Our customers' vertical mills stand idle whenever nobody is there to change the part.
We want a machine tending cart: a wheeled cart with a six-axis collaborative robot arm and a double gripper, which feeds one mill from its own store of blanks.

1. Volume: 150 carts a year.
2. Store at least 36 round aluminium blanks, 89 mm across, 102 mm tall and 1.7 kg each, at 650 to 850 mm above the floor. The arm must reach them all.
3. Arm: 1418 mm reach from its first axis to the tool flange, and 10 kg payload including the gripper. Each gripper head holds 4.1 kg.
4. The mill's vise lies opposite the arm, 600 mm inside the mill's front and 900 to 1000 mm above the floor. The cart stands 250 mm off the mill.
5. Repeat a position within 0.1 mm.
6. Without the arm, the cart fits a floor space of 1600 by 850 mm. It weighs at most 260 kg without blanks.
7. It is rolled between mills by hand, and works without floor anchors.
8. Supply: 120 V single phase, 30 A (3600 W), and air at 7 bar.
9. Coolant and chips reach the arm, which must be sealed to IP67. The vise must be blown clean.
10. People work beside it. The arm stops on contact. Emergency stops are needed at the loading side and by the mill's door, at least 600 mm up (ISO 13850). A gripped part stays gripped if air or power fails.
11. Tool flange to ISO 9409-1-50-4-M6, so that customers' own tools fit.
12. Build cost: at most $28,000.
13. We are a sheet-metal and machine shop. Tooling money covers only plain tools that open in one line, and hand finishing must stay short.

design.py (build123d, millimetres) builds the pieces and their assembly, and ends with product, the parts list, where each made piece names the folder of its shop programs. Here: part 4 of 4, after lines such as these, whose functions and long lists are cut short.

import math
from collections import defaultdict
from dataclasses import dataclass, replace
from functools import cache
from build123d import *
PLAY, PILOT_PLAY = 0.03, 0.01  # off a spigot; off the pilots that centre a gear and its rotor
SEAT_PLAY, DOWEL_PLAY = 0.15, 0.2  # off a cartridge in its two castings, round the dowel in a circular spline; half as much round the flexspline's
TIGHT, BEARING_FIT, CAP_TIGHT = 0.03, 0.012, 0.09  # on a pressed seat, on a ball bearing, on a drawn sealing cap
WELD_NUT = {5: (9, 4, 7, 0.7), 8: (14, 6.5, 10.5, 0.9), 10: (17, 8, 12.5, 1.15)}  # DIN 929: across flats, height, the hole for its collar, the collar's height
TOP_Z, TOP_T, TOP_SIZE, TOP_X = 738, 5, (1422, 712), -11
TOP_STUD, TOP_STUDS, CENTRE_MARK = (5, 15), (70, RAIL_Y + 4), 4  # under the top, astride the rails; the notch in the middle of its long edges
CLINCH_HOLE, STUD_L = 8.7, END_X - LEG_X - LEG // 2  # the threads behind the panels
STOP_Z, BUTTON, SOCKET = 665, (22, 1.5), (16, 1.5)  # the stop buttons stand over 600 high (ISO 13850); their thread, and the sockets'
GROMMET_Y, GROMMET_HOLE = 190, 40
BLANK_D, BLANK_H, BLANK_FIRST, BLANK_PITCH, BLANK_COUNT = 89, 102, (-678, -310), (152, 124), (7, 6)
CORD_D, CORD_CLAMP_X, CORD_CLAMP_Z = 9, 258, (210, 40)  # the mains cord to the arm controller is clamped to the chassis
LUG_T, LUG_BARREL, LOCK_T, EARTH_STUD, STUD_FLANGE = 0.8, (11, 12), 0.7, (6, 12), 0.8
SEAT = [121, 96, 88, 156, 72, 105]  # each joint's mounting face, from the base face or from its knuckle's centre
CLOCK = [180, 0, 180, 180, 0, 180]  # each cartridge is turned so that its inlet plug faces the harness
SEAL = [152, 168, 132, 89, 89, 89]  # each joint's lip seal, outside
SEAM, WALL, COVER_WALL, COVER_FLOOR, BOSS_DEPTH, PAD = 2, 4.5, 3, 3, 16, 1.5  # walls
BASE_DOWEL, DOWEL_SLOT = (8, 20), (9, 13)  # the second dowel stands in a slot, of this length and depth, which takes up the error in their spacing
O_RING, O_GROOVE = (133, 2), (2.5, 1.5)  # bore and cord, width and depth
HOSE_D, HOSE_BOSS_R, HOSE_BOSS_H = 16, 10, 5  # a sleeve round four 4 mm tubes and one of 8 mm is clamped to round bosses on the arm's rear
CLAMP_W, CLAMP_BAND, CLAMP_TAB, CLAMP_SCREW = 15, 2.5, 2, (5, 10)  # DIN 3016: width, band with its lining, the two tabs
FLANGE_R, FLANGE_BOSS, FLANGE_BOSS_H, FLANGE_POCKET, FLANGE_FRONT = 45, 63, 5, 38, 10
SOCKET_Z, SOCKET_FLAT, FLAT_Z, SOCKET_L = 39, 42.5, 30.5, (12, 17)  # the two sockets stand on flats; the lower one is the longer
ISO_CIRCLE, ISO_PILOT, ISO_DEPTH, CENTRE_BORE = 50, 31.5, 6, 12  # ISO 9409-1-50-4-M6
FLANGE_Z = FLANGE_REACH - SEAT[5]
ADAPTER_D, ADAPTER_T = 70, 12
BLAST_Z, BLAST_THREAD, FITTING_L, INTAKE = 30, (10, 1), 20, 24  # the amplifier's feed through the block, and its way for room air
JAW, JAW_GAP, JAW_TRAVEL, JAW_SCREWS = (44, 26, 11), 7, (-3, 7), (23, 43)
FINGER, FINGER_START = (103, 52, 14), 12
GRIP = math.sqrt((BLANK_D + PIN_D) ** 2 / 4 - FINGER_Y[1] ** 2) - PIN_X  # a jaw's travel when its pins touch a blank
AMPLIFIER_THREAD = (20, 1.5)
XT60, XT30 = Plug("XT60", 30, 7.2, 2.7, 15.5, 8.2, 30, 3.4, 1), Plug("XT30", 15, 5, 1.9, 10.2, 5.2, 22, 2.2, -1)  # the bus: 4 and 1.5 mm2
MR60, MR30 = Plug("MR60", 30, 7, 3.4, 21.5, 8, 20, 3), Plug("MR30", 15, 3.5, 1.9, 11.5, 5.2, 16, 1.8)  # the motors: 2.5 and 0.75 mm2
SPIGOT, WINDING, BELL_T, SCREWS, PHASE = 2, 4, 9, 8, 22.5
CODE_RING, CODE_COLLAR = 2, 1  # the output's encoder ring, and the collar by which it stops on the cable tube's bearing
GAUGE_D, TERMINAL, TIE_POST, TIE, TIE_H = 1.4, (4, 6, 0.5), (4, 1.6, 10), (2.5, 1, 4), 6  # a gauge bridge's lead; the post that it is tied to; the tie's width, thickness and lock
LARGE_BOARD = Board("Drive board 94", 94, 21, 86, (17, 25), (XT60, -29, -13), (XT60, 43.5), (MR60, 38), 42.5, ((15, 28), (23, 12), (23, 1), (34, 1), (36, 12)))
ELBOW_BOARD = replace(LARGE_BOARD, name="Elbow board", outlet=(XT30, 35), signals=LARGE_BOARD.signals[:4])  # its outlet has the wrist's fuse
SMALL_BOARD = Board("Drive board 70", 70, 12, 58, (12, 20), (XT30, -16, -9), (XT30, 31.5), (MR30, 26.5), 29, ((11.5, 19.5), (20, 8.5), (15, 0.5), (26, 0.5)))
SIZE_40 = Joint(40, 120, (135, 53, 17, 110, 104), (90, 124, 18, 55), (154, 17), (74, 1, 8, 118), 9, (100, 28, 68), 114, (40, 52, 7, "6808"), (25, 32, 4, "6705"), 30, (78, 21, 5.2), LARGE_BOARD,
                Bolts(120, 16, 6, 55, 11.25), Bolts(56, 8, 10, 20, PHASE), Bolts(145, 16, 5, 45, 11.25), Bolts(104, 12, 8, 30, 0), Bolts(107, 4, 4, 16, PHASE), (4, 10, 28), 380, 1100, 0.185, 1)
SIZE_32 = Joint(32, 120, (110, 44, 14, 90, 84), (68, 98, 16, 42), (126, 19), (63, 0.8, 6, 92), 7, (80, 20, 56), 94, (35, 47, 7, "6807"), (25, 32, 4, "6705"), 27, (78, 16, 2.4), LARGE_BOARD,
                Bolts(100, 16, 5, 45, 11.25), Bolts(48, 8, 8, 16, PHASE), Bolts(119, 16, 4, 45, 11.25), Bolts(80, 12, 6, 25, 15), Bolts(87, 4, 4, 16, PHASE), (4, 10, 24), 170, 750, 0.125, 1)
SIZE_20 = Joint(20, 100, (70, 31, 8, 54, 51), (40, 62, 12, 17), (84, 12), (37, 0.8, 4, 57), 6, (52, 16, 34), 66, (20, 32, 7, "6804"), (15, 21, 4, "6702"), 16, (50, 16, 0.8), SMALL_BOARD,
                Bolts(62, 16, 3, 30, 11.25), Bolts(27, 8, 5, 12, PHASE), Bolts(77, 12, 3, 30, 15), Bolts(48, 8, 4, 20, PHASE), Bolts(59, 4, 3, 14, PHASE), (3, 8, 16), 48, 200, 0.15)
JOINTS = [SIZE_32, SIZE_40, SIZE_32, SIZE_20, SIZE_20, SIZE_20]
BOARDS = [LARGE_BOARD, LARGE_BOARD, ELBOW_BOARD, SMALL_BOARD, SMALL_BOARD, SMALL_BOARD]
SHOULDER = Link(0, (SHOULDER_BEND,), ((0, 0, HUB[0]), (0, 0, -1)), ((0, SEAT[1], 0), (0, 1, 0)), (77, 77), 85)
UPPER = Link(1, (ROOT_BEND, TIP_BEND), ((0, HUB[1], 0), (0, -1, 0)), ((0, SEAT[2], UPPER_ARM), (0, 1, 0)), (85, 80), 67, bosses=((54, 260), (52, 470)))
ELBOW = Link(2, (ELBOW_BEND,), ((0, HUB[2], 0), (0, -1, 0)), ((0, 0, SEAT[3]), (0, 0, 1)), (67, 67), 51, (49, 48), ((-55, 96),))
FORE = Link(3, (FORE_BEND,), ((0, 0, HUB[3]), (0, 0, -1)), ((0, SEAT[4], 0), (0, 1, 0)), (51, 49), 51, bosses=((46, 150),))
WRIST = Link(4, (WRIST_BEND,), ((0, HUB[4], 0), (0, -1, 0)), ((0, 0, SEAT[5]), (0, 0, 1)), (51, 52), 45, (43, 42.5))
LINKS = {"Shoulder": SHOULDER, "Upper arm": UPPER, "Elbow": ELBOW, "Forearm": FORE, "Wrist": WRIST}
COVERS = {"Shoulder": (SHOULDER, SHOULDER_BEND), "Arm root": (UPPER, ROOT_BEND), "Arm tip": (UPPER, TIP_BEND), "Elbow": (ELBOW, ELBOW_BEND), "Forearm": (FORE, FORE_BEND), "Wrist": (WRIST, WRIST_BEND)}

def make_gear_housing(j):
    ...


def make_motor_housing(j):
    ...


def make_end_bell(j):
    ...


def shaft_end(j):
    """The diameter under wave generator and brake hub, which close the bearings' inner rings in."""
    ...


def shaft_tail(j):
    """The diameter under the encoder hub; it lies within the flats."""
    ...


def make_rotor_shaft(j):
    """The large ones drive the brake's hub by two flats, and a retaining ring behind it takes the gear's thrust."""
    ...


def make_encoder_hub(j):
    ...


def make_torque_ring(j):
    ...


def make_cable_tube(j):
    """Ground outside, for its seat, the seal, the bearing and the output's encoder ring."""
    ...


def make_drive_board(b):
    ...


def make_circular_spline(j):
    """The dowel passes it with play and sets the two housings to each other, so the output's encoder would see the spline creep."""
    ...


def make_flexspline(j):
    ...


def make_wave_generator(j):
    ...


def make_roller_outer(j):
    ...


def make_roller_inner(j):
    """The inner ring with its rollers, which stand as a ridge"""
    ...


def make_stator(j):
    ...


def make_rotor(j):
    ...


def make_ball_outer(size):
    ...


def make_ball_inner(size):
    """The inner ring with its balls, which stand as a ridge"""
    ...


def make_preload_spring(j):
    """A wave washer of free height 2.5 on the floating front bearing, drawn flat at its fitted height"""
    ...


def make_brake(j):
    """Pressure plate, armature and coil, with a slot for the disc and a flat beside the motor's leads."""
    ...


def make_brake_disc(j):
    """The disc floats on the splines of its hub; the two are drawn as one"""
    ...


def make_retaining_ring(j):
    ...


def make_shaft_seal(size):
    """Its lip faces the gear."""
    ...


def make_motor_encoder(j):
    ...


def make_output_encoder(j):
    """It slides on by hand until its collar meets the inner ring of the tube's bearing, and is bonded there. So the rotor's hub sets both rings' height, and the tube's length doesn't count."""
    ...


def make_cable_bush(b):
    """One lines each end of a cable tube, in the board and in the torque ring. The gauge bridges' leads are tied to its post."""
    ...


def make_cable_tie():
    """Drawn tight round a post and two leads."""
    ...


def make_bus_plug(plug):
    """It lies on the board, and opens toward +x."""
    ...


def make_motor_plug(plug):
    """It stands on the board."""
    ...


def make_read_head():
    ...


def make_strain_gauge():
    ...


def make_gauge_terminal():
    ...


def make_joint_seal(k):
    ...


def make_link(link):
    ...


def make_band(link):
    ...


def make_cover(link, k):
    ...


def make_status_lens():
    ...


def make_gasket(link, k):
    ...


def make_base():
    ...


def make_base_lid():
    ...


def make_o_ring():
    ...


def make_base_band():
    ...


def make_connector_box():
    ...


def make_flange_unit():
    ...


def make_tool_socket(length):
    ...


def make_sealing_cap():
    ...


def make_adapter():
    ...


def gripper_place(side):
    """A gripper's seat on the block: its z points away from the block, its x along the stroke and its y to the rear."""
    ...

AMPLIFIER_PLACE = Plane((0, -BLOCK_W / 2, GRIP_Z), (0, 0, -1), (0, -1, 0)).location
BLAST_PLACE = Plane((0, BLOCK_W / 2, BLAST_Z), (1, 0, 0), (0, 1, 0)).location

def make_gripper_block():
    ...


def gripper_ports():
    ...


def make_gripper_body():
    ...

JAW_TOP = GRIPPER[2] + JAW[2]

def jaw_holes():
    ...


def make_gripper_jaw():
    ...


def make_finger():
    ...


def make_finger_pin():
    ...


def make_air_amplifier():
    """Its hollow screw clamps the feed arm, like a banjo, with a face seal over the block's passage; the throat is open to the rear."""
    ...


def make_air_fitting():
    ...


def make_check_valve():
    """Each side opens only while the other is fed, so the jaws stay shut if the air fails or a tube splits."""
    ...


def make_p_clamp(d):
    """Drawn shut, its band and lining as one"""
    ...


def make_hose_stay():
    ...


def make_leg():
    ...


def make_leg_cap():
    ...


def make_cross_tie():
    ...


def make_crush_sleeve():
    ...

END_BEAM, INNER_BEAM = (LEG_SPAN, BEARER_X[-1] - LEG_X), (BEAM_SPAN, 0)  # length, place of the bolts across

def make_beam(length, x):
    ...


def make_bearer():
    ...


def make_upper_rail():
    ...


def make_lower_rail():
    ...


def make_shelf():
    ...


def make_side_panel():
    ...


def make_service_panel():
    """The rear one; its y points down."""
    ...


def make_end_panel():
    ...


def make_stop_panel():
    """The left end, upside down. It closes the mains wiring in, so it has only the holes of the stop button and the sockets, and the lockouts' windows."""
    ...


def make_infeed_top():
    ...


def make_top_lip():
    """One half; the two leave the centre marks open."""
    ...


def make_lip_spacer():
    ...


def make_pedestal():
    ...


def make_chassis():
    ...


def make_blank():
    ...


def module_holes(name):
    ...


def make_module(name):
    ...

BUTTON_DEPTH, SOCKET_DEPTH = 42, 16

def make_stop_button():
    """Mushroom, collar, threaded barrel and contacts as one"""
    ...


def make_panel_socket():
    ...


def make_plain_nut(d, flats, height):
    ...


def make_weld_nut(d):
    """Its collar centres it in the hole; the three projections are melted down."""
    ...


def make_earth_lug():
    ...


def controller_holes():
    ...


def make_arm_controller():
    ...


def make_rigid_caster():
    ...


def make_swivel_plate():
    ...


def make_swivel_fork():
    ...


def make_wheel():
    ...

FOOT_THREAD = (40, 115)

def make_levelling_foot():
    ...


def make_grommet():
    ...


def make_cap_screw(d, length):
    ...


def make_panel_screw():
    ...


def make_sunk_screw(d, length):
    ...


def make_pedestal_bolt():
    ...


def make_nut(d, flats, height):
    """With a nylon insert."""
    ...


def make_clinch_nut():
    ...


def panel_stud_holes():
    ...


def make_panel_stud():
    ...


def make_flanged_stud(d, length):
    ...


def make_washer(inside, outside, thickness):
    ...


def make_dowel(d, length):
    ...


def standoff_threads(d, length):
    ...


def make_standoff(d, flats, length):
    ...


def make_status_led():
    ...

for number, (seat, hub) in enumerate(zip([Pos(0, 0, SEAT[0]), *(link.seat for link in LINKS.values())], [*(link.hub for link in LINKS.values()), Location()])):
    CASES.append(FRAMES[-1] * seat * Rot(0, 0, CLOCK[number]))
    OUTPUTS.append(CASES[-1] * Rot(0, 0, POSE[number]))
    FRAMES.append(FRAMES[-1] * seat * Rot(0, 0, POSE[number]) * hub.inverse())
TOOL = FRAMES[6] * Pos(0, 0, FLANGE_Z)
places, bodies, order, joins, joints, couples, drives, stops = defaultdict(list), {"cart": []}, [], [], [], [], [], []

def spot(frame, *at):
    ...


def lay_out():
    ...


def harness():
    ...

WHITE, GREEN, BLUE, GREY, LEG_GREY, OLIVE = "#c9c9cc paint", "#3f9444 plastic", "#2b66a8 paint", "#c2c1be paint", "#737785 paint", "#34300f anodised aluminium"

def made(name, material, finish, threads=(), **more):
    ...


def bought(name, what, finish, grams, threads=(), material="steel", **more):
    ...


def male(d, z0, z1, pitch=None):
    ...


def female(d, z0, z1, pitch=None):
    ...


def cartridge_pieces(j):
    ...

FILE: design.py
def all_pieces():
    gripper, swivel, rigid = "pneumatic parallel gripper cylinder, two pistons of 20 bore in step by rack and pinion, 7 bar, 10 stroke a jaw", "swivel caster 102x32, 250 kg", "rigid caster 102x32, 250 kg"
    pieces = {
        **made("Leg", "mild steel S235", LEG_GREY), **made("Leg cap", "mild steel S235", LEG_GREY),
        **{key: value for name in ("Cross tie", "End beam", "Inner beam", "Bearer", "Crush sleeve", "Upper rail", "Lower rail", "Shelf") for key, value in made(name, "mild steel S235", BLUE).items()},
        **made("Side panel", "steel DC01", GREY), **made("Service panel", "steel DC01", GREY), **made("End panel", "steel DC01", GREY), **made("Stop panel", "steel DC01", GREY), **made("Chassis", "galvanised steel DX51D", "zinc steel"),
        **made("Infeed top", "stainless steel 304", "stainless steel"), **made("Top lip", "stainless steel 304", "stainless steel"), **made("Lip spacer", "stainless steel 304", "stainless steel"), **made("Pedestal", "mild steel S235", "#2e2e2e paint"),
        "Blank": {"bought": f"sawn billet {BLANK_D}x{BLANK_H}", "finish": "#6d7080 paint", "material": "aluminium", "grams": 1710, "prop": True},
        **made("Base", "aluminium A356", "#26262b paint"), **made("Base lid", "mild steel S235", "zinc steel"), **made("Base band", "PA12", GREEN), **made("Elbow band", "PA12", GREEN), **made("Wrist band", "PA12", GREEN),
        **made("Status lens", "resin", "#59d98a plastic"), **made("Flange unit", "aluminium 6061-T6", "aluminium"),
        **made("Adapter", "aluminium 6061-T6", OLIVE), **made("Gripper block", "aluminium 6061-T6", OLIVE), **made("Finger", "aluminium 6061-T6", OLIVE), **made("Hose stay", "stainless steel 304", "stainless steel"),
        **{key: value for b in BOARDS for key, value in made(b.name, "FR4", "green plastic").items()},
        **bought("Read head", "absolute magnetic encoder read head with non-volatile turn counter, 3.3 V, SPI", "black plastic", 0.5, material="plastic"),
        **bought("Strain gauge", "foil shear strain gauge, half bridge 350 ohm, for the joint torque sensor", "orange plastic", 0.01, material="plastic"),
        **bought("Gauge terminal", "bondable terminal strip, four solder pads on polyimide", "copper", 0.02, material="plastic"),
        **bought("Cable tie", f"cable tie {TIE[0]}x100, heat stabilised", "black plastic", 0.1, material="PA6", flexible=True),
        **bought("Connector box", "hybrid panel connector IP67 with cord grip, 48 V 40 A, eight signal poles and earth", "black paint", 110, material="zinc"),
        **{key: value for name, length in zip(("Tool socket", "Long tool socket"), SOCKET_L)
           for key, value in bought(name, f"M8 panel socket, 4 poles, 30 V 4 A, with cap, {length} high", "steel", 8, [male(8, 0, -7, 1)]).items()},
        **bought("Sealing cap", f"sealing cap DIN 443, {CENTRE_BORE}, stainless", "stainless steel", 1),
        **bought("Stop button", "emergency stop button 40 for a 22 hole, latching, two opening contacts, 24 V", "red plastic", 45, [male(BUTTON[0], 0, -14, BUTTON[1])], "plastic"),
        **bought("Button nut", "ring nut M22x1.5", "black plastic", 4, [female(BUTTON[0], 0, 6, BUTTON[1])], "plastic"),
        **bought("Panel socket", "M12 panel socket, 12 poles, 30 V, M16 thread, with bridging plug", "steel", 20, [male(SOCKET[0], 0, -SOCKET_DEPTH, SOCKET[1])]),
        **bought("Socket nut", "lock nut M16x1.5", "steel", 3, [female(SOCKET[0], 0, 4, SOCKET[1])]),
        **bought("Gripper body", gripper, "#7d8290 paint", 400, gripper_ports(), "aluminium"), **bought("Gripper jaw", gripper, "#7d8290 paint", 130, jaw_holes()),
        **bought("Finger pin", "hardened and serrated gripping pin 9x13 with M5 stud", "steel", 6, [male(5, 0, -9)]),
        **bought("Air amplifier", "air amplifier nozzle M20x1.5", "#23252c paint", 70, [male(AMPLIFIER_THREAD[0], 0, -10, AMPLIFIER_THREAD[1])], "aluminium"),
        **bought("Air fitting", "push-in air fitting M10x1 for 8 mm tube", "black plastic", 12, [male(BLAST_THREAD[0], 0, -8, BLAST_THREAD[1])], "brass"),
        **bought("Check valve", "double pilot-operated check valve with face seals, for 4 mm tubes, 10 bar", "#23252c paint", 22, material="aluminium"),
        **{key: value for d in (HOSE_D, CORD_D) for key, value in bought(f"P-clamp {d}", f"rubber-lined P-clamp DIN 3016, {d}x{CLAMP_W}, stainless", "stainless steel", d * 0.7, material="stainless steel 304").items()},
        **bought("Earth stud", "weld stud ISO 13918 PT M{}x{}, copper flashed".format(*EARTH_STUD), "copper", 3, [male(EARTH_STUD[0], EARTH_STUD[1], STUD_FLANGE)]),
        **bought("Earth lug", "ring terminal M6 for the earth wire, 4 mm2", "copper", 3, material="copper"), **bought("Lock washer", "serrated lock washer DIN 6798 A6", "zinc steel", 0.4),
        **bought("Swivel plate", swivel, "#777774 paint", 380), **bought("Swivel fork", swivel, "#777774 paint", 520), **bought("Swivel wheel", swivel, "#5b5b59 rubber", 300, material="polyurethane"),
        **bought("Rigid caster", rigid, "#777774 paint", 620), **bought("Rigid wheel", rigid, "#5b5b59 rubber", 300, material="polyurethane"),
        **bought("Levelling foot", "swivel levelling foot 48, M10x75 with nylon locking patch", "zinc steel", 230, [male(10, *FOOT_THREAD)]),
        **bought("Grommet", f"rubber grommet {GROMMET_HOLE}x{TOP_T}", "black rubber", 6, material="rubber EPDM"),
        **bought("Arm controller", "compact robot controller, 120 V in, 48 V 30 A out (60 A for 2 s) with breaker and brake chopper, isolated 24 V 1 A for the tool, two-channel safe torque off with a pulse-tested 24 V output for each channel", "dark grey paint", 20000, controller_holes()),
        **bought("Panel stud", f"weld stud ISO 13918 ID 10x{STUD_L} with inner thread M6, unplated", LEG_GREY, 25, panel_stud_holes()),
        **bought("Top stud", "weld pin ISO 13918 UT {}x{}, stainless".format(*TOP_STUD), "stainless steel", 2.3, material="stainless steel 304"),
        **{name: {"bought": what} for name, what in {
            "Panel screw": "ISO7380 M6x12", "Panel washer": "ISO7089 M6", "Top screw": "ISO10642 M5x16", "Lid screw": "ISO10642 M3x10", "Pedestal bolt": "ISO4017 M10x160", "Washer M10": "ISO7089 M10",
            "Nut M8": "ISO7040 M8", "Nut M6": "ISO4032 M6", "Clinch nut": "CLINCH M6", "O-ring": f"ORING {O_RING[0]}x{O_RING[1]}",
            "Base dowel": "ISO2338 8x20", "Tool dowel": "ISO2338 6x24", "Status LED": "LED 5"}.items()},
        **{name: {"bought": "ISO4762 " + name.split()[1]} for name in places if name.startswith("Screw ")},
        **{name: {"bought": "ISO2338 " + name.split()[1]} for name in places if name.startswith("Dowel ")}}
    for name, (what, finish, grams) in {
            "Mains inlet": ("enclosed mains inlet NEMA L5-30 with lockable disconnect, 120 V 30 A breaker and earth terminal", "grey plastic", 700), "Power supply": ("power supply 120 V to 24 V 5 A", "aluminium", 600),
            "Safety relay": ("two-channel safety relay 24 V with instant and delayed contacts", "yellow plastic", 300), "Ethernet switch": ("five-port Ethernet switch 24 V", "dark grey paint", 280),
            "Cell computer": ("fanless computer with 24 V inputs and outputs", "dark grey paint", 700), "Air unit": ("air coupling, lockout valve, filter regulator and two gauges, 8 bar", "aluminium", 900),
            "Valve manifold": ("manifold of six solenoid valves 24 V; those of the grippers keep their place without power", "aluminium", 800)}.items():
        pieces |= bought(name, what, finish, grams, module_holes(name))
    for d, (_, height, _, collar) in WELD_NUT.items():
        pieces |= bought(f"Weld nut M{d}", f"hexagon weld nut DIN 929 M{d}", "blackened steel", round(make_weld_nut(d).volume * 0.0078, 1), [female(d, -collar, height)])
    for plug in (XT60, XT30, MR60, MR30):
        pieces |= bought(f"Plug {plug.name}", f"power connector {plug.name}, {plug.amps} A, board half with its mate", "yellow plastic", plug.amps / 3, material="PA6")
    for j, outside in zip(JOINTS, SEAL):
        pieces |= bought(f"Joint seal {outside}", f"axial lip seal {j.flange[0]}x{outside}x{SEAM}, NBR", "grey rubber", 4, material="rubber NBR")
    for length in (25, 30):
        pieces |= bought(f"Standoff M3x{length}", f"hexagon standoff M3x{length}, male-female", "zinc steel", length / 5, standoff_threads(3, length))
    for name in LINKS:
        pieces |= made(name, "aluminium A356", WHITE)
    for name in COVERS:
        pieces |= made(f"{name} cover", "PC-ABS", WHITE.replace("paint", "plastic")) | made(f"{name} gasket", "foam", "#a9a9ad rubber")
    for j in dict.fromkeys(JOINTS):
        pieces |= cartridge_pieces(j)
    return pieces


def callout(at, size, position=None):
    return {"at": spot(at, 0, 0, 0), "size": size, **({"position": position} if position else {})}


def level(at, within):
    return {"at": spot(at, 0, 0, 0), "place": within}


def drawing(face, pilot, size, *features):
    """The face that a piece seats on is its datum A, and the pilot that centres it is B. A position is a zone's diameter, so it is also the run-out."""
    return {"general": "ISO 2768-mK", "datums": [spot(face, 0, 0, 0), spot(pilot, 0, 0, 0)], "features": [callout(pilot, size), *features]}


def rim_at(d, z):
    return Pos(0, -d / 2, z)


def cartridge_drawings(j):
    """The bought gear, bearing and hubs have H6 bores and h6 pilots."""
    back, front, face, end, journal = j.gear_back, j.gear_back + j.gear[2], j.flange[1], shaft_end(j) + TIGHT, j.ball[0] + BEARING_FIT
    hub_back, runout = j.code_face + CODE_RING + CODE_COLLAR, 0.025 if j is SIZE_20 else 0.03
    return {f"{piece} {j.size}": sheet for piece, sheet in {
        "Motor housing": drawing(rim_at(j.tie.circle, back), rim_at(j.gear[3] - PILOT_PLAY, back + 1), "js6", callout(j.tie.dowel(back - 1)[0], "H7", 0.03),
                                 callout(rim_at(j.ball[1], j.motor_front + 3), "H6", runout), callout(rim_at(j.motor[0], j.motor_back), "H6", runout), level(rim_at(j.shell - 4, j.motor_back - SPIGOT), 0.05)),
        "Gear housing": drawing(rim_at(j.tie.circle, front), rim_at(j.gear[3], front + 1), "H6", callout(j.tie.dowel(front + 1)[0], "H7", 0.03), callout(rim_at(j.gear[0] + 1, face - 1), "H6", runout),
                                callout(rim_at(j.gear[0] + 1 - SEAT_PLAY, -3), "js7", 0.03), callout(j.mount.dowel(1)[0], "H7", 0.03), level(rim_at(j.gear[0] + 3, face), 0.03)),
        "End bell": drawing(rim_at(j.shell - 4, j.motor_back - SPIGOT), rim_at(j.motor[0] - PILOT_PLAY, j.motor_back - 1), "js6", callout(rim_at(j.ball[1], j.bell_back + 3), "H6", runout),
                            level(rim_at(j.ball[1] - 2, j.bell_back + j.ball[2]), 0.03), level(rim_at(j.ball[1] + 4, j.bell_back), 0.03)),
        "Rotor shaft": drawing(rim_at(j.ball[0] + 1.5, j.bell_back + j.ball[2]), rim_at(journal, j.bell_back + 3), "js5", callout(rim_at(journal, j.motor_front + 3), "js5", 0.01),
                               callout(rim_at(end, back + 5), "js5", 0.01), callout(rim_at(end, j.bell_back - 2), "js5", 0.01),
                               *([callout(rim_at(shaft_tail(j) + TIGHT, j.tail + 2), "js5", 0.01)] if j.flats else []), level(rim_at(j.shaft_bore + 1.5, j.tail), 0.05)),
        "Encoder hub": drawing(rim_at(shaft_tail(j) - 1, j.tail), rim_at(shaft_tail(j), j.tail + 2), "H6", callout(rim_at(j.guide[1] - BEARING_FIT, hub_back + 2), "JS6", runout),
                               level(rim_at(j.guide[1] + 1, hub_back), 0.05)),
        "Torque ring": drawing(rim_at(j.roller[0] + 2, j.roller_face), rim_at(j.roller[0] - PILOT_PLAY, j.roller_face - 1), "js6", callout(rim_at(j.tube + 4 - PILOT_PLAY, face - 3), "js6", 0.01),
                               callout(rim_at(j.tube - TIGHT, face - 3), "JS6", runout), callout(rim_at(j.roller[0] - SEAT_PLAY, j.out + 1), "js7", 0.03),
                               callout(j.rim.dowel(j.out - 1)[0], "H7", 0.03), level(rim_at(j.tube + 6, face), 0.05)),
        "Cable tube": {"features": [callout(rim_at(j.tube, 0), "js5")]}}.items()}


def tolerances():
    """A cartridge's play in each casting takes up the error between pilot and dowel hole."""
    zone = 0.08

    def seat(k, frame):
        j, at = JOINTS[k], frame * Rot(0, 0, CLOCK[k])
        return at * rim_at(j.gear[0] + 3, 0), at * rim_at(j.gear[0] + 1, -3), callout(at * j.mount.dowel(-2)[0], "H7", zone)

    def hub(k, frame):
        j, at = JOINTS[k], frame * Rot(0, 0, CLOCK[k])
        return at * rim_at(j.roller[0] + 2, j.out), at * rim_at(j.roller[0], j.out + 1.5), "H7", callout(at * j.rim.dowel(j.out + 2)[0], "H7", zone)

    face, pilot, pin = seat(0, Pos(0, 0, SEAT[0]))
    drawings = {"Base": drawing(face, pilot, "H7", pin),
                "Flange unit": drawing(*hub(5, Location()), callout(rim_at(ISO_PILOT, FLANGE_Z - 3), "H7", 0.03), callout(Pos(ISO_CIRCLE / 2, 0, FLANGE_Z - 3), "H7", 0.05), level(rim_at(FLANGE_BOSS - 3, FLANGE_Z), 0.05)),
                "Adapter": drawing(rim_at(ISO_CIRCLE, 0), rim_at(ISO_PILOT - PLAY, -2), "js7", callout(rim_at(ISO_PILOT - PLAY, ADAPTER_T + 2), "js7", 0.03))}
    for name, link in LINKS.items():
        _, pilot, pin = seat(link.joint + 1, link.seat)
        drawings[name] = drawing(*hub(link.joint, link.hub), callout(pilot, "H7", 0.1), pin)
    for j in dict.fromkeys(JOINTS):
        drawings |= cartridge_drawings(j)
    return drawings


def arm(*angles):
    return {f"J{k}": angle for k, angle in enumerate(angles, 1)}


OVER_CART, OVER_BLANK, ON_BLANK = arm(-5, -5.5, -6, -5.5, 0, 2.5), arm(-5.21, 20.06, -6.34, -7, 25.42, 7.09), arm(-5.21, 21.5, -6.05, -7.01, 26.56, 7.27)
SHOW = [  # played faster than the 250 mm/s to which the controller holds the arm
    {"move": {**OVER_CART, "lower jaw": JAW_TRAVEL[1]}, "seconds": 0.4},
    {"move": OVER_BLANK, "seconds": 0.7},
    {"move": ON_BLANK, "seconds": 0.2},
    {"move": {"lower jaw": round(GRIP + 0.3, 1)}, "seconds": 0.3},
    {"move": OVER_BLANK, "seconds": 0.2},
    {"move": OVER_CART, "seconds": 0.6},
    {"move": arm(-89, -10, -2, 2, -7.5, -3), "seconds": 1.1},
    {"move": {**arm(-95, 15.5, 35.5, -2, -20, -183), "upper jaw": JAW_TRAVEL[1]}, "seconds": 1.3},
    {"move": {"upper jaw": JAW_TRAVEL[0], "lower jaw": JAW_TRAVEL[1]}, "seconds": 0.3},
    {"move": arm(-89, -10, -2, 2, -7.5, -183), "seconds": 0.7},
    {"move": {**arm(0, 0, 0, 0, 0, 0), "upper jaw": 0, "lower jaw": 0}, "seconds": 1.3}]

if __name__ == "__main__":
    lay_out()
    assembly = Compound(children=[
        *[at * make_leg() for at in places["Leg"]],  # Leg
        *[at * make_cross_tie() for at in places["Cross tie"]],  # Cross tie
        *[at * make_beam(*END_BEAM) for at in places["End beam"]],  # End beam
        *[at * make_panel_stud() for at in places["Panel stud"]],  # Panel stud
        *[at * make_leg_cap() for at in places["Leg cap"]],  # Leg cap
        *[at * make_lower_rail() for at in places["Lower rail"]],  # Lower rail
        *[at * make_clinch_nut() for at in places["Clinch nut"]],  # Clinch nut
        *[at * make_upper_rail() for at in places["Upper rail"]],  # Upper rail
        *[at * make_shelf() for at in places["Shelf"]],  # Shelf
        *[at * make_beam(*INNER_BEAM) for at in places["Inner beam"]],  # Inner beam
        *[at * make_bearer() for at in places["Bearer"]],  # Bearer
        *[at * make_weld_nut(5) for at in places["Weld nut M5"]],  # Weld nut M5
        *[at * make_crush_sleeve() for at in places["Crush sleeve"]],  # Crush sleeve
        *[at * make_swivel_plate() for at in places["Swivel plate"]],  # Swivel plate
        *[at * make_swivel_fork() for at in places["Swivel fork"]],  # Swivel fork
        *[at * make_wheel() for at in places["Swivel wheel"]],  # Swivel wheel
        *[at * make_rigid_caster() for at in places["Rigid caster"]],  # Rigid caster
        *[at * make_wheel() for at in places["Rigid wheel"]],  # Rigid wheel
        *[at * make_nut(8, 13, 6.8) for at in places["Nut M8"]],  # Nut M8
        *[at * make_levelling_foot() for at in places["Levelling foot"]],  # Levelling foot
        *[at * make_arm_controller() for at in places["Arm controller"]],  # Arm controller
        *[at * make_chassis() for at in places["Chassis"]],  # Chassis
        *[at * make_module("Mains inlet") for at in places["Mains inlet"]],  # Mains inlet
        *[at * make_module("Power supply") for at in places["Power supply"]],  # Power supply
        *[at * make_module("Safety relay") for at in places["Safety relay"]],  # Safety relay
        *[at * make_module("Ethernet switch") for at in places["Ethernet switch"]],  # Ethernet switch
        *[at * make_module("Cell computer") for at in places["Cell computer"]],  # Cell computer
        *[at * make_module("Air unit") for at in places["Air unit"]],  # Air unit
        *[at * make_module("Valve manifold") for at in places["Valve manifold"]],  # Valve manifold
        *[at * make_p_clamp(CORD_D) for at in places["P-clamp 9"]],  # P-clamp 9
        *[at * make_washer(6.4, 11, LOCK_T) for at in places["Lock washer"]],  # Lock washer
        *[at * make_earth_lug() for at in places["Earth lug"]],  # Earth lug
        *[at * make_infeed_top() for at in places["Infeed top"]],  # Infeed top
        *[at * make_lip_spacer() for at in places["Lip spacer"]],  # Lip spacer
        *[at * make_top_lip() for at in places["Top lip"]],  # Top lip
        *[at * make_flanged_stud(*TOP_STUD) for at in places["Top stud"]],  # Top stud
        *[at * make_sunk_screw(5, 16) for at in places["Top screw"]],  # Top screw
        *[at * make_grommet() for at in places["Grommet"]],  # Grommet
        *[at * make_pedestal() for at in places["Pedestal"]],  # Pedestal
        *[at * make_weld_nut(8) for at in places["Weld nut M8"]],  # Weld nut M8
        *[at * make_weld_nut(10) for at in places["Weld nut M10"]],  # Weld nut M10
        *[at * make_dowel(*BASE_DOWEL) for at in places["Base dowel"]],  # Base dowel
        *[at * make_washer(10.5, 20, 2) for at in places["Washer M10"]],  # Washer M10
        *[at * make_pedestal_bolt() for at in places["Pedestal bolt"]],  # Pedestal bolt
        *[at * make_base() for at in places["Base"]],  # Base
        *[at * make_base_band() for at in places["Base band"]],  # Base band
        *[at * make_motor_housing(SIZE_32) for at in places["Motor housing 32"]],  # Motor housing 32
        *[at * make_stator(SIZE_32) for at in places["Stator 32"]],  # Stator 32
        *[at * make_preload_spring(SIZE_32) for at in places["Preload spring 32"]],  # Preload spring 32
        *[at * make_ball_outer(SIZE_32.ball) for at in places["Bearing 6807 outer"]],  # Bearing 6807 outer
        *[at * make_ball_inner(SIZE_32.ball) for at in places["Bearing 6807 inner"]],  # Bearing 6807 inner
        *[at * make_rotor_shaft(SIZE_32) for at in places["Rotor shaft 32"]],  # Rotor shaft 32
        *[at * make_rotor(SIZE_32) for at in places["Rotor 32"]],  # Rotor 32
        *[at * make_end_bell(SIZE_32) for at in places["End bell 32"]],  # End bell 32
        *[at * make_brake(SIZE_32) for at in places["Brake 32"]],  # Brake 32
        *[at * make_brake_disc(SIZE_32) for at in places["Brake disc 32"]],  # Brake disc 32
        *[at * make_retaining_ring(SIZE_32) for at in places["Retaining ring 32"]],  # Retaining ring 32
        *[at * make_dowel(4, 24) for at in places["Dowel 4x24"]],  # Dowel 4x24
        *[at * make_circular_spline(SIZE_32) for at in places["Circular spline 32"]],  # Circular spline 32
        *[at * make_flexspline(SIZE_32) for at in places["Flexspline 32"]],  # Flexspline 32
        *[at * make_wave_generator(SIZE_32) for at in places["Wave generator 32"]],  # Wave generator 32
        *[at * make_gear_housing(SIZE_32) for at in places["Gear housing 32"]],  # Gear housing 32
        *[at * make_roller_outer(SIZE_32) for at in places["Output bearing outer 32"]],  # Output bearing outer 32
        *[at * make_roller_inner(SIZE_32) for at in places["Output bearing inner 32"]],  # Output bearing inner 32
        *[at * make_dowel(4, 10) for at in places["Dowel 4x10"]],  # Dowel 4x10
        *[at * make_torque_ring(SIZE_32) for at in places["Torque ring 32"]],  # Torque ring 32
        *[at * make_cable_tube(SIZE_32) for at in places["Cable tube 32"]],  # Cable tube 32
        *[at * make_cable_bush(LARGE_BOARD) for at in places["Cable bush 21"]],  # Cable bush 21
        *[at * make_strain_gauge() for at in places["Strain gauge"]],  # Strain gauge
        *[at * make_gauge_terminal() for at in places["Gauge terminal"]],  # Gauge terminal
        *[at * make_cable_tie() for at in places["Cable tie"]],  # Cable tie
        *[at * make_encoder_hub(SIZE_32) for at in places["Encoder hub 32"]],  # Encoder hub 32
        *[at * make_shaft_seal(SIZE_32.guide) for at in places["Shaft seal 25"]],  # Shaft seal 25
        *[at * make_ball_outer(SIZE_32.guide) for at in places["Bearing 6705 outer"]],  # Bearing 6705 outer
        *[at * make_ball_inner(SIZE_32.guide) for at in places["Bearing 6705 inner"]],  # Bearing 6705 inner
        *[at * make_motor_encoder(SIZE_32) for at in places["Motor encoder 32"]],  # Motor encoder 32
        *[at * make_output_encoder(SIZE_32) for at in places["Output encoder 32"]],  # Output encoder 32
        *[at * make_standoff(3, 5.5, 25) for at in places["Standoff M3x25"]],  # Standoff M3x25
        *[at * make_drive_board(LARGE_BOARD) for at in places["Drive board 94"]],  # Drive board 94
        *[at * make_read_head() for at in places["Read head"]],  # Read head
        *[at * make_bus_plug(XT60) for at in places["Plug XT60"]],  # Plug XT60
        *[at * make_motor_plug(MR60) for at in places["Plug MR60"]],  # Plug MR60
        *[at * make_connector_box() for at in places["Connector box"]],  # Connector box
        *[at * make_o_ring() for at in places["O-ring"]],  # O-ring
        *[at * make_base_lid() for at in places["Base lid"]],  # Base lid
        *[at * make_sunk_screw(3, 10) for at in places["Lid screw"]],  # Lid screw
        *[at * make_joint_seal(0) for at in places["Joint seal 152"]],  # Joint seal 152
        *[at * make_link(SHOULDER) for at in places["Shoulder"]],  # Shoulder
        *[at * make_motor_housing(SIZE_40) for at in places["Motor housing 40"]],  # Motor housing 40
        *[at * make_stator(SIZE_40) for at in places["Stator 40"]],  # Stator 40
        *[at * make_preload_spring(SIZE_40) for at in places["Preload spring 40"]],  # Preload spring 40
        *[at * make_ball_outer(SIZE_40.ball) for at in places["Bearing 6808 outer"]],  # Bearing 6808 outer
        *[at * make_ball_inner(SIZE_40.ball) for at in places["Bearing 6808 inner"]],  # Bearing 6808 inner
        *[at * make_rotor_shaft(SIZE_40) for at in places["Rotor shaft 40"]],  # Rotor shaft 40
        *[at * make_rotor(SIZE_40) for at in places["Rotor 40"]],  # Rotor 40
        *[at * make_end_bell(SIZE_40) for at in places["End bell 40"]],  # End bell 40
        *[at * make_brake(SIZE_40) for at in places["Brake 40"]],  # Brake 40
        *[at * make_brake_disc(SIZE_40) for at in places["Brake disc 40"]],  # Brake disc 40
        *[at * make_retaining_ring(SIZE_40) for at in places["Retaining ring 40"]],  # Retaining ring 40
        *[at * make_dowel(4, 28) for at in places["Dowel 4x28"]],  # Dowel 4x28
        *[at * make_circular_spline(SIZE_40) for at in places["Circular spline 40"]],  # Circular spline 40
        *[at * make_flexspline(SIZE_40) for at in places["Flexspline 40"]],  # Flexspline 40
        *[at * make_wave_generator(SIZE_40) for at in places["Wave generator 40"]],  # Wave generator 40
        *[at * make_gear_housing(SIZE_40) for at in places["Gear housing 40"]],  # Gear housing 40
        *[at * make_roller_outer(SIZE_40) for at in places["Output bearing outer 40"]],  # Output bearing outer 40
        *[at * make_roller_inner(SIZE_40) for at in places["Output bearing inner 40"]],  # Output bearing inner 40
        *[at * make_torque_ring(SIZE_40) for at in places["Torque ring 40"]],  # Torque ring 40
        *[at * make_cable_tube(SIZE_40) for at in places["Cable tube 40"]],  # Cable tube 40
        *[at * make_encoder_hub(SIZE_40) for at in places["Encoder hub 40"]],  # Encoder hub 40
        *[at * make_motor_encoder(SIZE_40) for at in places["Motor encoder 40"]],  # Motor encoder 40
        *[at * make_output_encoder(SIZE_40) for at in places["Output encoder 40"]],  # Output encoder 40
        *[at * make_standoff(3, 5.5, 30) for at in places["Standoff M3x30"]],  # Standoff M3x30
        *[at * make_joint_seal(1) for at in places["Joint seal 168"]],  # Joint seal 168
        *[at * make_link(UPPER) for at in places["Upper arm"]],  # Upper arm
        *[at * make_drive_board(ELBOW_BOARD) for at in places["Elbow board"]],  # Elbow board
        *[at * make_bus_plug(XT30) for at in places["Plug XT30"]],  # Plug XT30
        *[at * make_joint_seal(2) for at in places["Joint seal 132"]],  # Joint seal 132
        *[at * make_link(ELBOW) for at in places["Elbow"]],  # Elbow
        *[at * make_band(ELBOW) for at in places["Elbow band"]],  # Elbow band
        *[at * make_motor_housing(SIZE_20) for at in places["Motor housing 20"]],  # Motor housing 20
        *[at * make_stator(SIZE_20) for at in places["Stator 20"]],  # Stator 20
        *[at * make_preload_spring(SIZE_20) for at in places["Preload spring 20"]],  # Preload spring 20
        *[at * make_ball_outer(SIZE_20.ball) for at in places["Bearing 6804 outer"]],  # Bearing 6804 outer
        *[at * make_ball_inner(SIZE_20.ball) for at in places["Bearing 6804 inner"]],  # Bearing 6804 inner
        *[at * make_rotor_shaft(SIZE_20) for at in places["Rotor shaft 20"]],  # Rotor shaft 20
        *[at * make_rotor(SIZE_20) for at in places["Rotor 20"]],  # Rotor 20
        *[at * make_end_bell(SIZE_20) for at in places["End bell 20"]],  # End bell 20
        *[at * make_brake(SIZE_20) for at in places["Brake 20"]],  # Brake 20
        *[at * make_brake_disc(SIZE_20) for at in places["Brake disc 20"]],  # Brake disc 20
        *[at * make_dowel(3, 16) for at in places["Dowel 3x16"]],  # Dowel 3x16
        *[at * make_circular_spline(SIZE_20) for at in places["Circular spline 20"]],  # Circular spline 20
        *[at * make_flexspline(SIZE_20) for at in places["Flexspline 20"]],  # Flexspline 20
        *[at * make_wave_generator(SIZE_20) for at in places["Wave generator 20"]],  # Wave generator 20
        *[at * make_gear_housing(SIZE_20) for at in places["Gear housing 20"]],  # Gear housing 20
        *[at * make_roller_outer(SIZE_20) for at in places["Output bearing outer 20"]],  # Output bearing outer 20
        *[at * make_roller_inner(SIZE_20) for at in places["Output bearing inner 20"]],  # Output bearing inner 20
        *[at * make_dowel(3, 8) for at in places["Dowel 3x8"]],  # Dowel 3x8
        *[at * make_torque_ring(SIZE_20) for at in places["Torque ring 20"]],  # Torque ring 20
        *[at * make_cable_tube(SIZE_20) for at in places["Cable tube 20"]],  # Cable tube 20
        *[at * make_cable_bush(SMALL_BOARD) for at in places["Cable bush 12"]],  # Cable bush 12
        *[at * make_encoder_hub(SIZE_20) for at in places["Encoder hub 20"]],  # Encoder hub 20
        *[at * make_shaft_seal(SIZE_20.guide) for at in places["Shaft seal 15"]],  # Shaft seal 15
        *[at * make_ball_outer(SIZE_20.guide) for at in places["Bearing 6702 outer"]],  # Bearing 6702 outer
        *[at * make_ball_inner(SIZE_20.guide) for at in places["Bearing 6702 inner"]],  # Bearing 6702 inner
        *[at * make_motor_encoder(SIZE_20) for at in places["Motor encoder 20"]],  # Motor encoder 20
        *[at * make_output_encoder(SIZE_20) for at in places["Output encoder 20"]],  # Output encoder 20
        *[at * make_drive_board(SMALL_BOARD) for at in places["Drive board 70"]],  # Drive board 70
        *[at * make_motor_plug(MR30) for at in places["Plug MR30"]],  # Plug MR30
        *[at * make_joint_seal(3) for at in places["Joint seal 89"]],  # Joint seal 89
        *[at * make_link(FORE) for at in places["Forearm"]],  # Forearm
        *[at * make_link(WRIST) for at in places["Wrist"]],  # Wrist
        *[at * make_band(WRIST) for at in places["Wrist band"]],  # Wrist band
        *[at * make_flange_unit() for at in places["Flange unit"]],  # Flange unit
        *[at * make_sealing_cap() for at in places["Sealing cap"]],  # Sealing cap
        *[at * make_tool_socket(SOCKET_L[0]) for at in places["Tool socket"]],  # Tool socket
        *[at * make_tool_socket(SOCKET_L[1]) for at in places["Long tool socket"]],  # Long tool socket
        *[at * make_gasket(*COVERS["Shoulder"]) for at in places["Shoulder gasket"]],  # Shoulder gasket
        *[at * make_cover(*COVERS["Shoulder"]) for at in places["Shoulder cover"]],  # Shoulder cover
        *[at * make_status_lens() for at in places["Status lens"]],  # Status lens
        *[at * make_status_led() for at in places["Status LED"]],  # Status LED
        *[at * make_gasket(*COVERS["Arm root"]) for at in places["Arm root gasket"]],  # Arm root gasket
        *[at * make_cover(*COVERS["Arm root"]) for at in places["Arm root cover"]],  # Arm root cover
        *[at * make_gasket(*COVERS["Arm tip"]) for at in places["Arm tip gasket"]],  # Arm tip gasket
        *[at * make_cover(*COVERS["Arm tip"]) for at in places["Arm tip cover"]],  # Arm tip cover
        *[at * make_gasket(*COVERS["Elbow"]) for at in places["Elbow gasket"]],  # Elbow gasket
        *[at * make_cover(*COVERS["Elbow"]) for at in places["Elbow cover"]],  # Elbow cover
        *[at * make_gasket(*COVERS["Forearm"]) for at in places["Forearm gasket"]],  # Forearm gasket
        *[at * make_cover(*COVERS["Forearm"]) for at in places["Forearm cover"]],  # Forearm cover
        *[at * make_gasket(*COVERS["Wrist"]) for at in places["Wrist gasket"]],  # Wrist gasket
        *[at * make_cover(*COVERS["Wrist"]) for at in places["Wrist cover"]],  # Wrist cover
        *[at * make_p_clamp(HOSE_D) for at in places["P-clamp 16"]],  # P-clamp 16
        *[at * make_dowel(6, 24) for at in places["Tool dowel"]],  # Tool dowel
        *[at * make_adapter() for at in places["Adapter"]],  # Adapter
        *[at * make_gripper_block() for at in places["Gripper block"]],  # Gripper block
        *[at * make_air_fitting() for at in places["Air fitting"]],  # Air fitting
        *[at * make_air_amplifier() for at in places["Air amplifier"]],  # Air amplifier
        *[at * make_hose_stay() for at in places["Hose stay"]],  # Hose stay
        *[at * make_gripper_body() for at in places["Gripper body"]],  # Gripper body
        *[at * make_gripper_jaw() for at in places["Gripper jaw"]],  # Gripper jaw
        *[at * make_check_valve() for at in places["Check valve"]],  # Check valve
        *[at * make_finger() for at in places["Finger"]],  # Finger
        *[at * make_finger_pin() for at in places["Finger pin"]],  # Finger pin
        *[at * make_stop_panel() for at in places["Stop panel"]],  # Stop panel
        *[at * make_flanged_stud(*EARTH_STUD) for at in places["Earth stud"]],  # Earth stud
        *[at * make_plain_nut(6, 10, 5.2) for at in places["Nut M6"]],  # Nut M6
        *[at * make_stop_button() for at in places["Stop button"]],  # Stop button
        *[at * make_plain_nut(BUTTON[0], 27, 6) for at in places["Button nut"]],  # Button nut
        *[at * make_panel_socket() for at in places["Panel socket"]],  # Panel socket
        *[at * make_plain_nut(SOCKET[0], 19, 4) for at in places["Socket nut"]],  # Socket nut
        *[at * make_end_panel() for at in places["End panel"]],  # End panel
        *[at * make_washer(6.4, 12, 1.6) for at in places["Panel washer"]],  # Panel washer
        *[at * make_panel_screw() for at in places["Panel screw"]],  # Panel screw
        *[at * make_side_panel() for at in places["Side panel"]],  # Side panel
        *[at * make_service_panel() for at in places["Service panel"]],  # Service panel
        *[at * make_blank() for at in places["Blank"]],  # Blank
        *[at * make_cap_screw(3, 6) for at in places["Screw M3x6"]],  # Screw M3x6
        *[at * make_cap_screw(3, 10) for at in places["Screw M3x10"]],  # Screw M3x10
        *[at * make_cap_screw(3, 14) for at in places["Screw M3x14"]],  # Screw M3x14
        *[at * make_cap_screw(3, 16) for at in places["Screw M3x16"]],  # Screw M3x16
        *[at * make_cap_screw(3, 20) for at in places["Screw M3x20"]],  # Screw M3x20

        *[at * make_cap_screw(3, 25) for at in places["Screw M3x25"]],  # Screw M3x25
        *[at * make_cap_screw(3, 30) for at in places["Screw M3x30"]],  # Screw M3x30
        *[at * make_cap_screw(4, 10) for at in places["Screw M4x10"]],  # Screw M4x10
        *[at * make_cap_screw(4, 12) for at in places["Screw M4x12"]],  # Screw M4x12
        *[at * make_cap_screw(4, 16) for at in places["Screw M4x16"]],  # Screw M4x16
        *[at * make_cap_screw(4, 20) for at in places["Screw M4x20"]],  # Screw M4x20
        *[at * make_cap_screw(4, 45) for at in places["Screw M4x45"]],  # Screw M4x45
        *[at * make_cap_screw(5, 10) for at in places["Screw M5x10"]],  # Screw M5x10
        *[at * make_cap_screw(5, 12) for at in places["Screw M5x12"]],  # Screw M5x12
        *[at * make_cap_screw(5, 16) for at in places["Screw M5x16"]],  # Screw M5x16
        *[at * make_cap_screw(5, 30) for at in places["Screw M5x30"]],  # Screw M5x30
        *[at * make_cap_screw(5, 45) for at in places["Screw M5x45"]],  # Screw M5x45
        *[at * make_cap_screw(6, 10) for at in places["Screw M6x10"]],  # Screw M6x10
        *[at * make_cap_screw(6, 25) for at in places["Screw M6x25"]],  # Screw M6x25
        *[at * make_cap_screw(6, 35) for at in places["Screw M6x35"]],  # Screw M6x35
        *[at * make_cap_screw(6, 55) for at in places["Screw M6x55"]],  # Screw M6x55
        *[at * make_cap_screw(8, 16) for at in places["Screw M8x16"]],  # Screw M8x16
        *[at * make_cap_screw(8, 25) for at in places["Screw M8x25"]],  # Screw M8x25
        *[at * make_cap_screw(8, 30) for at in places["Screw M8x30"]],  # Screw M8x30
        *[at * make_cap_screw(8, 40) for at in places["Screw M8x40"]],  # Screw M8x40
        *[at * make_cap_screw(10, 20) for at in places["Screw M10x20"]],  # Screw M10x20
    ])

    product = {
        "name": "Machine tending cart with six-axis collaborative robot arm and double gripper",
        "yearly": 150,
        "pieces": all_pieces(),
        "bodies": bodies,
        "joins": joins,
        # The arm's ranges are those of the bare arm; on the cart the controller keeps it off the top, the blanks and itself, and within the slack of the air sleeve's loops
        "joints": joints,
        # A gripper's two racks mesh through a pinion inside it, not with each other
        "couples": couples,
        "stops": stops,
        "drives": drives,
        "tools": [{"on": copies, "at": spot(TOOL * gripper_place(side), 0, 0, JAW_TOP + FINGER[2]), "payload_kg": 4.1} for copies, side in (("Gripper body-1", 1), ("Gripper body-2", -1))],
        # Supply rails
        #   120 V 30 A: mains inlet with its breaker to the power supply and to the arm controller, each with a fuse of its own; its earth goes to a lug on the welded frame,
        #     and each panel has a strap from its own stud to its own screw there. The chassis bears on four masked studs, and the top on its countersunk screws.
        #   24 V 5 A: power supply to cell computer, Ethernet switch and safety relay; the computer's outputs work the valves.
        #   48 V 30 A, 60 A for 2 s, behind the controller's breaker: 4 mm2 to the base's connector and on XT60 plugs to the boards of J1, J2 and J3.
        #   48 V 15 A, behind the fuse on J3's board: 1.5 mm2 on XT30 plugs to the boards of J4, J5 and J6, where it ends.
        #   12 V and 3.3 V: made on each board behind a 1.5 A fuse, which also feeds the brake, for controllers, read heads and gauge amplifiers, and through the two stop channels' transistors for the gate drivers.
        #   24 V 1 A, isolated and limited in the controller: with an RS-485 pair, the CAN pair and the two stop lines in the signal lead from board to board; the tool sockets get only it and RS-485.
        # Motors, rated and peak in amperes rms, at a gear efficiency of 0.75: J1 15 and 38, J2 23 and 48, J3 15 and 27, on MR60 plugs and a bridge for 55 A; the wrist's 4.3 and 9.3, on MR30 and a bridge for 12 A.
        #   At full speed the back voltage is 38 V between the leads (J1 26 V), which leaves a fifth of the bus for the windings' drop.
        #   The link's ripple is 15 A at most at J2's rated current and 2.8 A at the wrist; at 20 kHz the hybrid capacitors, five and two, bear 18 and 3.8 A.
        # In each joint: the stator hangs on the board's bridge by three orange leads, the brake on its pulsed brake output by the red and black pair, and each of the two
        # gauge bridges on its own amplifier by a grey lead; each encoder ring has its own read head on the board. The status light hangs on J2's board.
        # Stop: the cart's two buttons, and in series with them the mill's through its socket, open the safety relay. At once it takes the 24 V off the valves (the blast stops, the grippers keep their hold)
        #   and has the arm brought to rest on its path, no harder than it brakes in work. After 0.5 s its two channels make the arm controller cut the 48 V and both stop lines.
        #   On every board each stop line holds a transistor on through an optocoupler, and the two carry the gate supply of the bridge and of two brake switches in series. So either line alone takes
        #   the torque off and closes the brakes, with no firmware, even while a motor feeds the bus. Each board's monitor reads both channels, both encoders and both torque channels.
        #   The teach pendant, with its own button and enabling switch, plugs into the other socket.
        # Air, 7 bar: air unit, valve manifold, then the sleeve along the arm's rear, with two 4 mm tubes to each gripper's check valve and an 8 mm tube, for 250 l/min, to the amplifier.
        "cables": harness(),
        "tolerances": tolerances(),
        "order": order,
        "show": SHOW,
        "spec": {"grams": 251000, "volts": 120, "watts": 3600,
                 "flows": [{"of": "air", "bar": 7, "in": spot(TOOL * BLAST_PLACE, 0, 0, FITTING_L - 2), "out": spot(TOOL * AMPLIFIER_PLACE, 0, 0, 24), "bore": 2.5}]},
    }
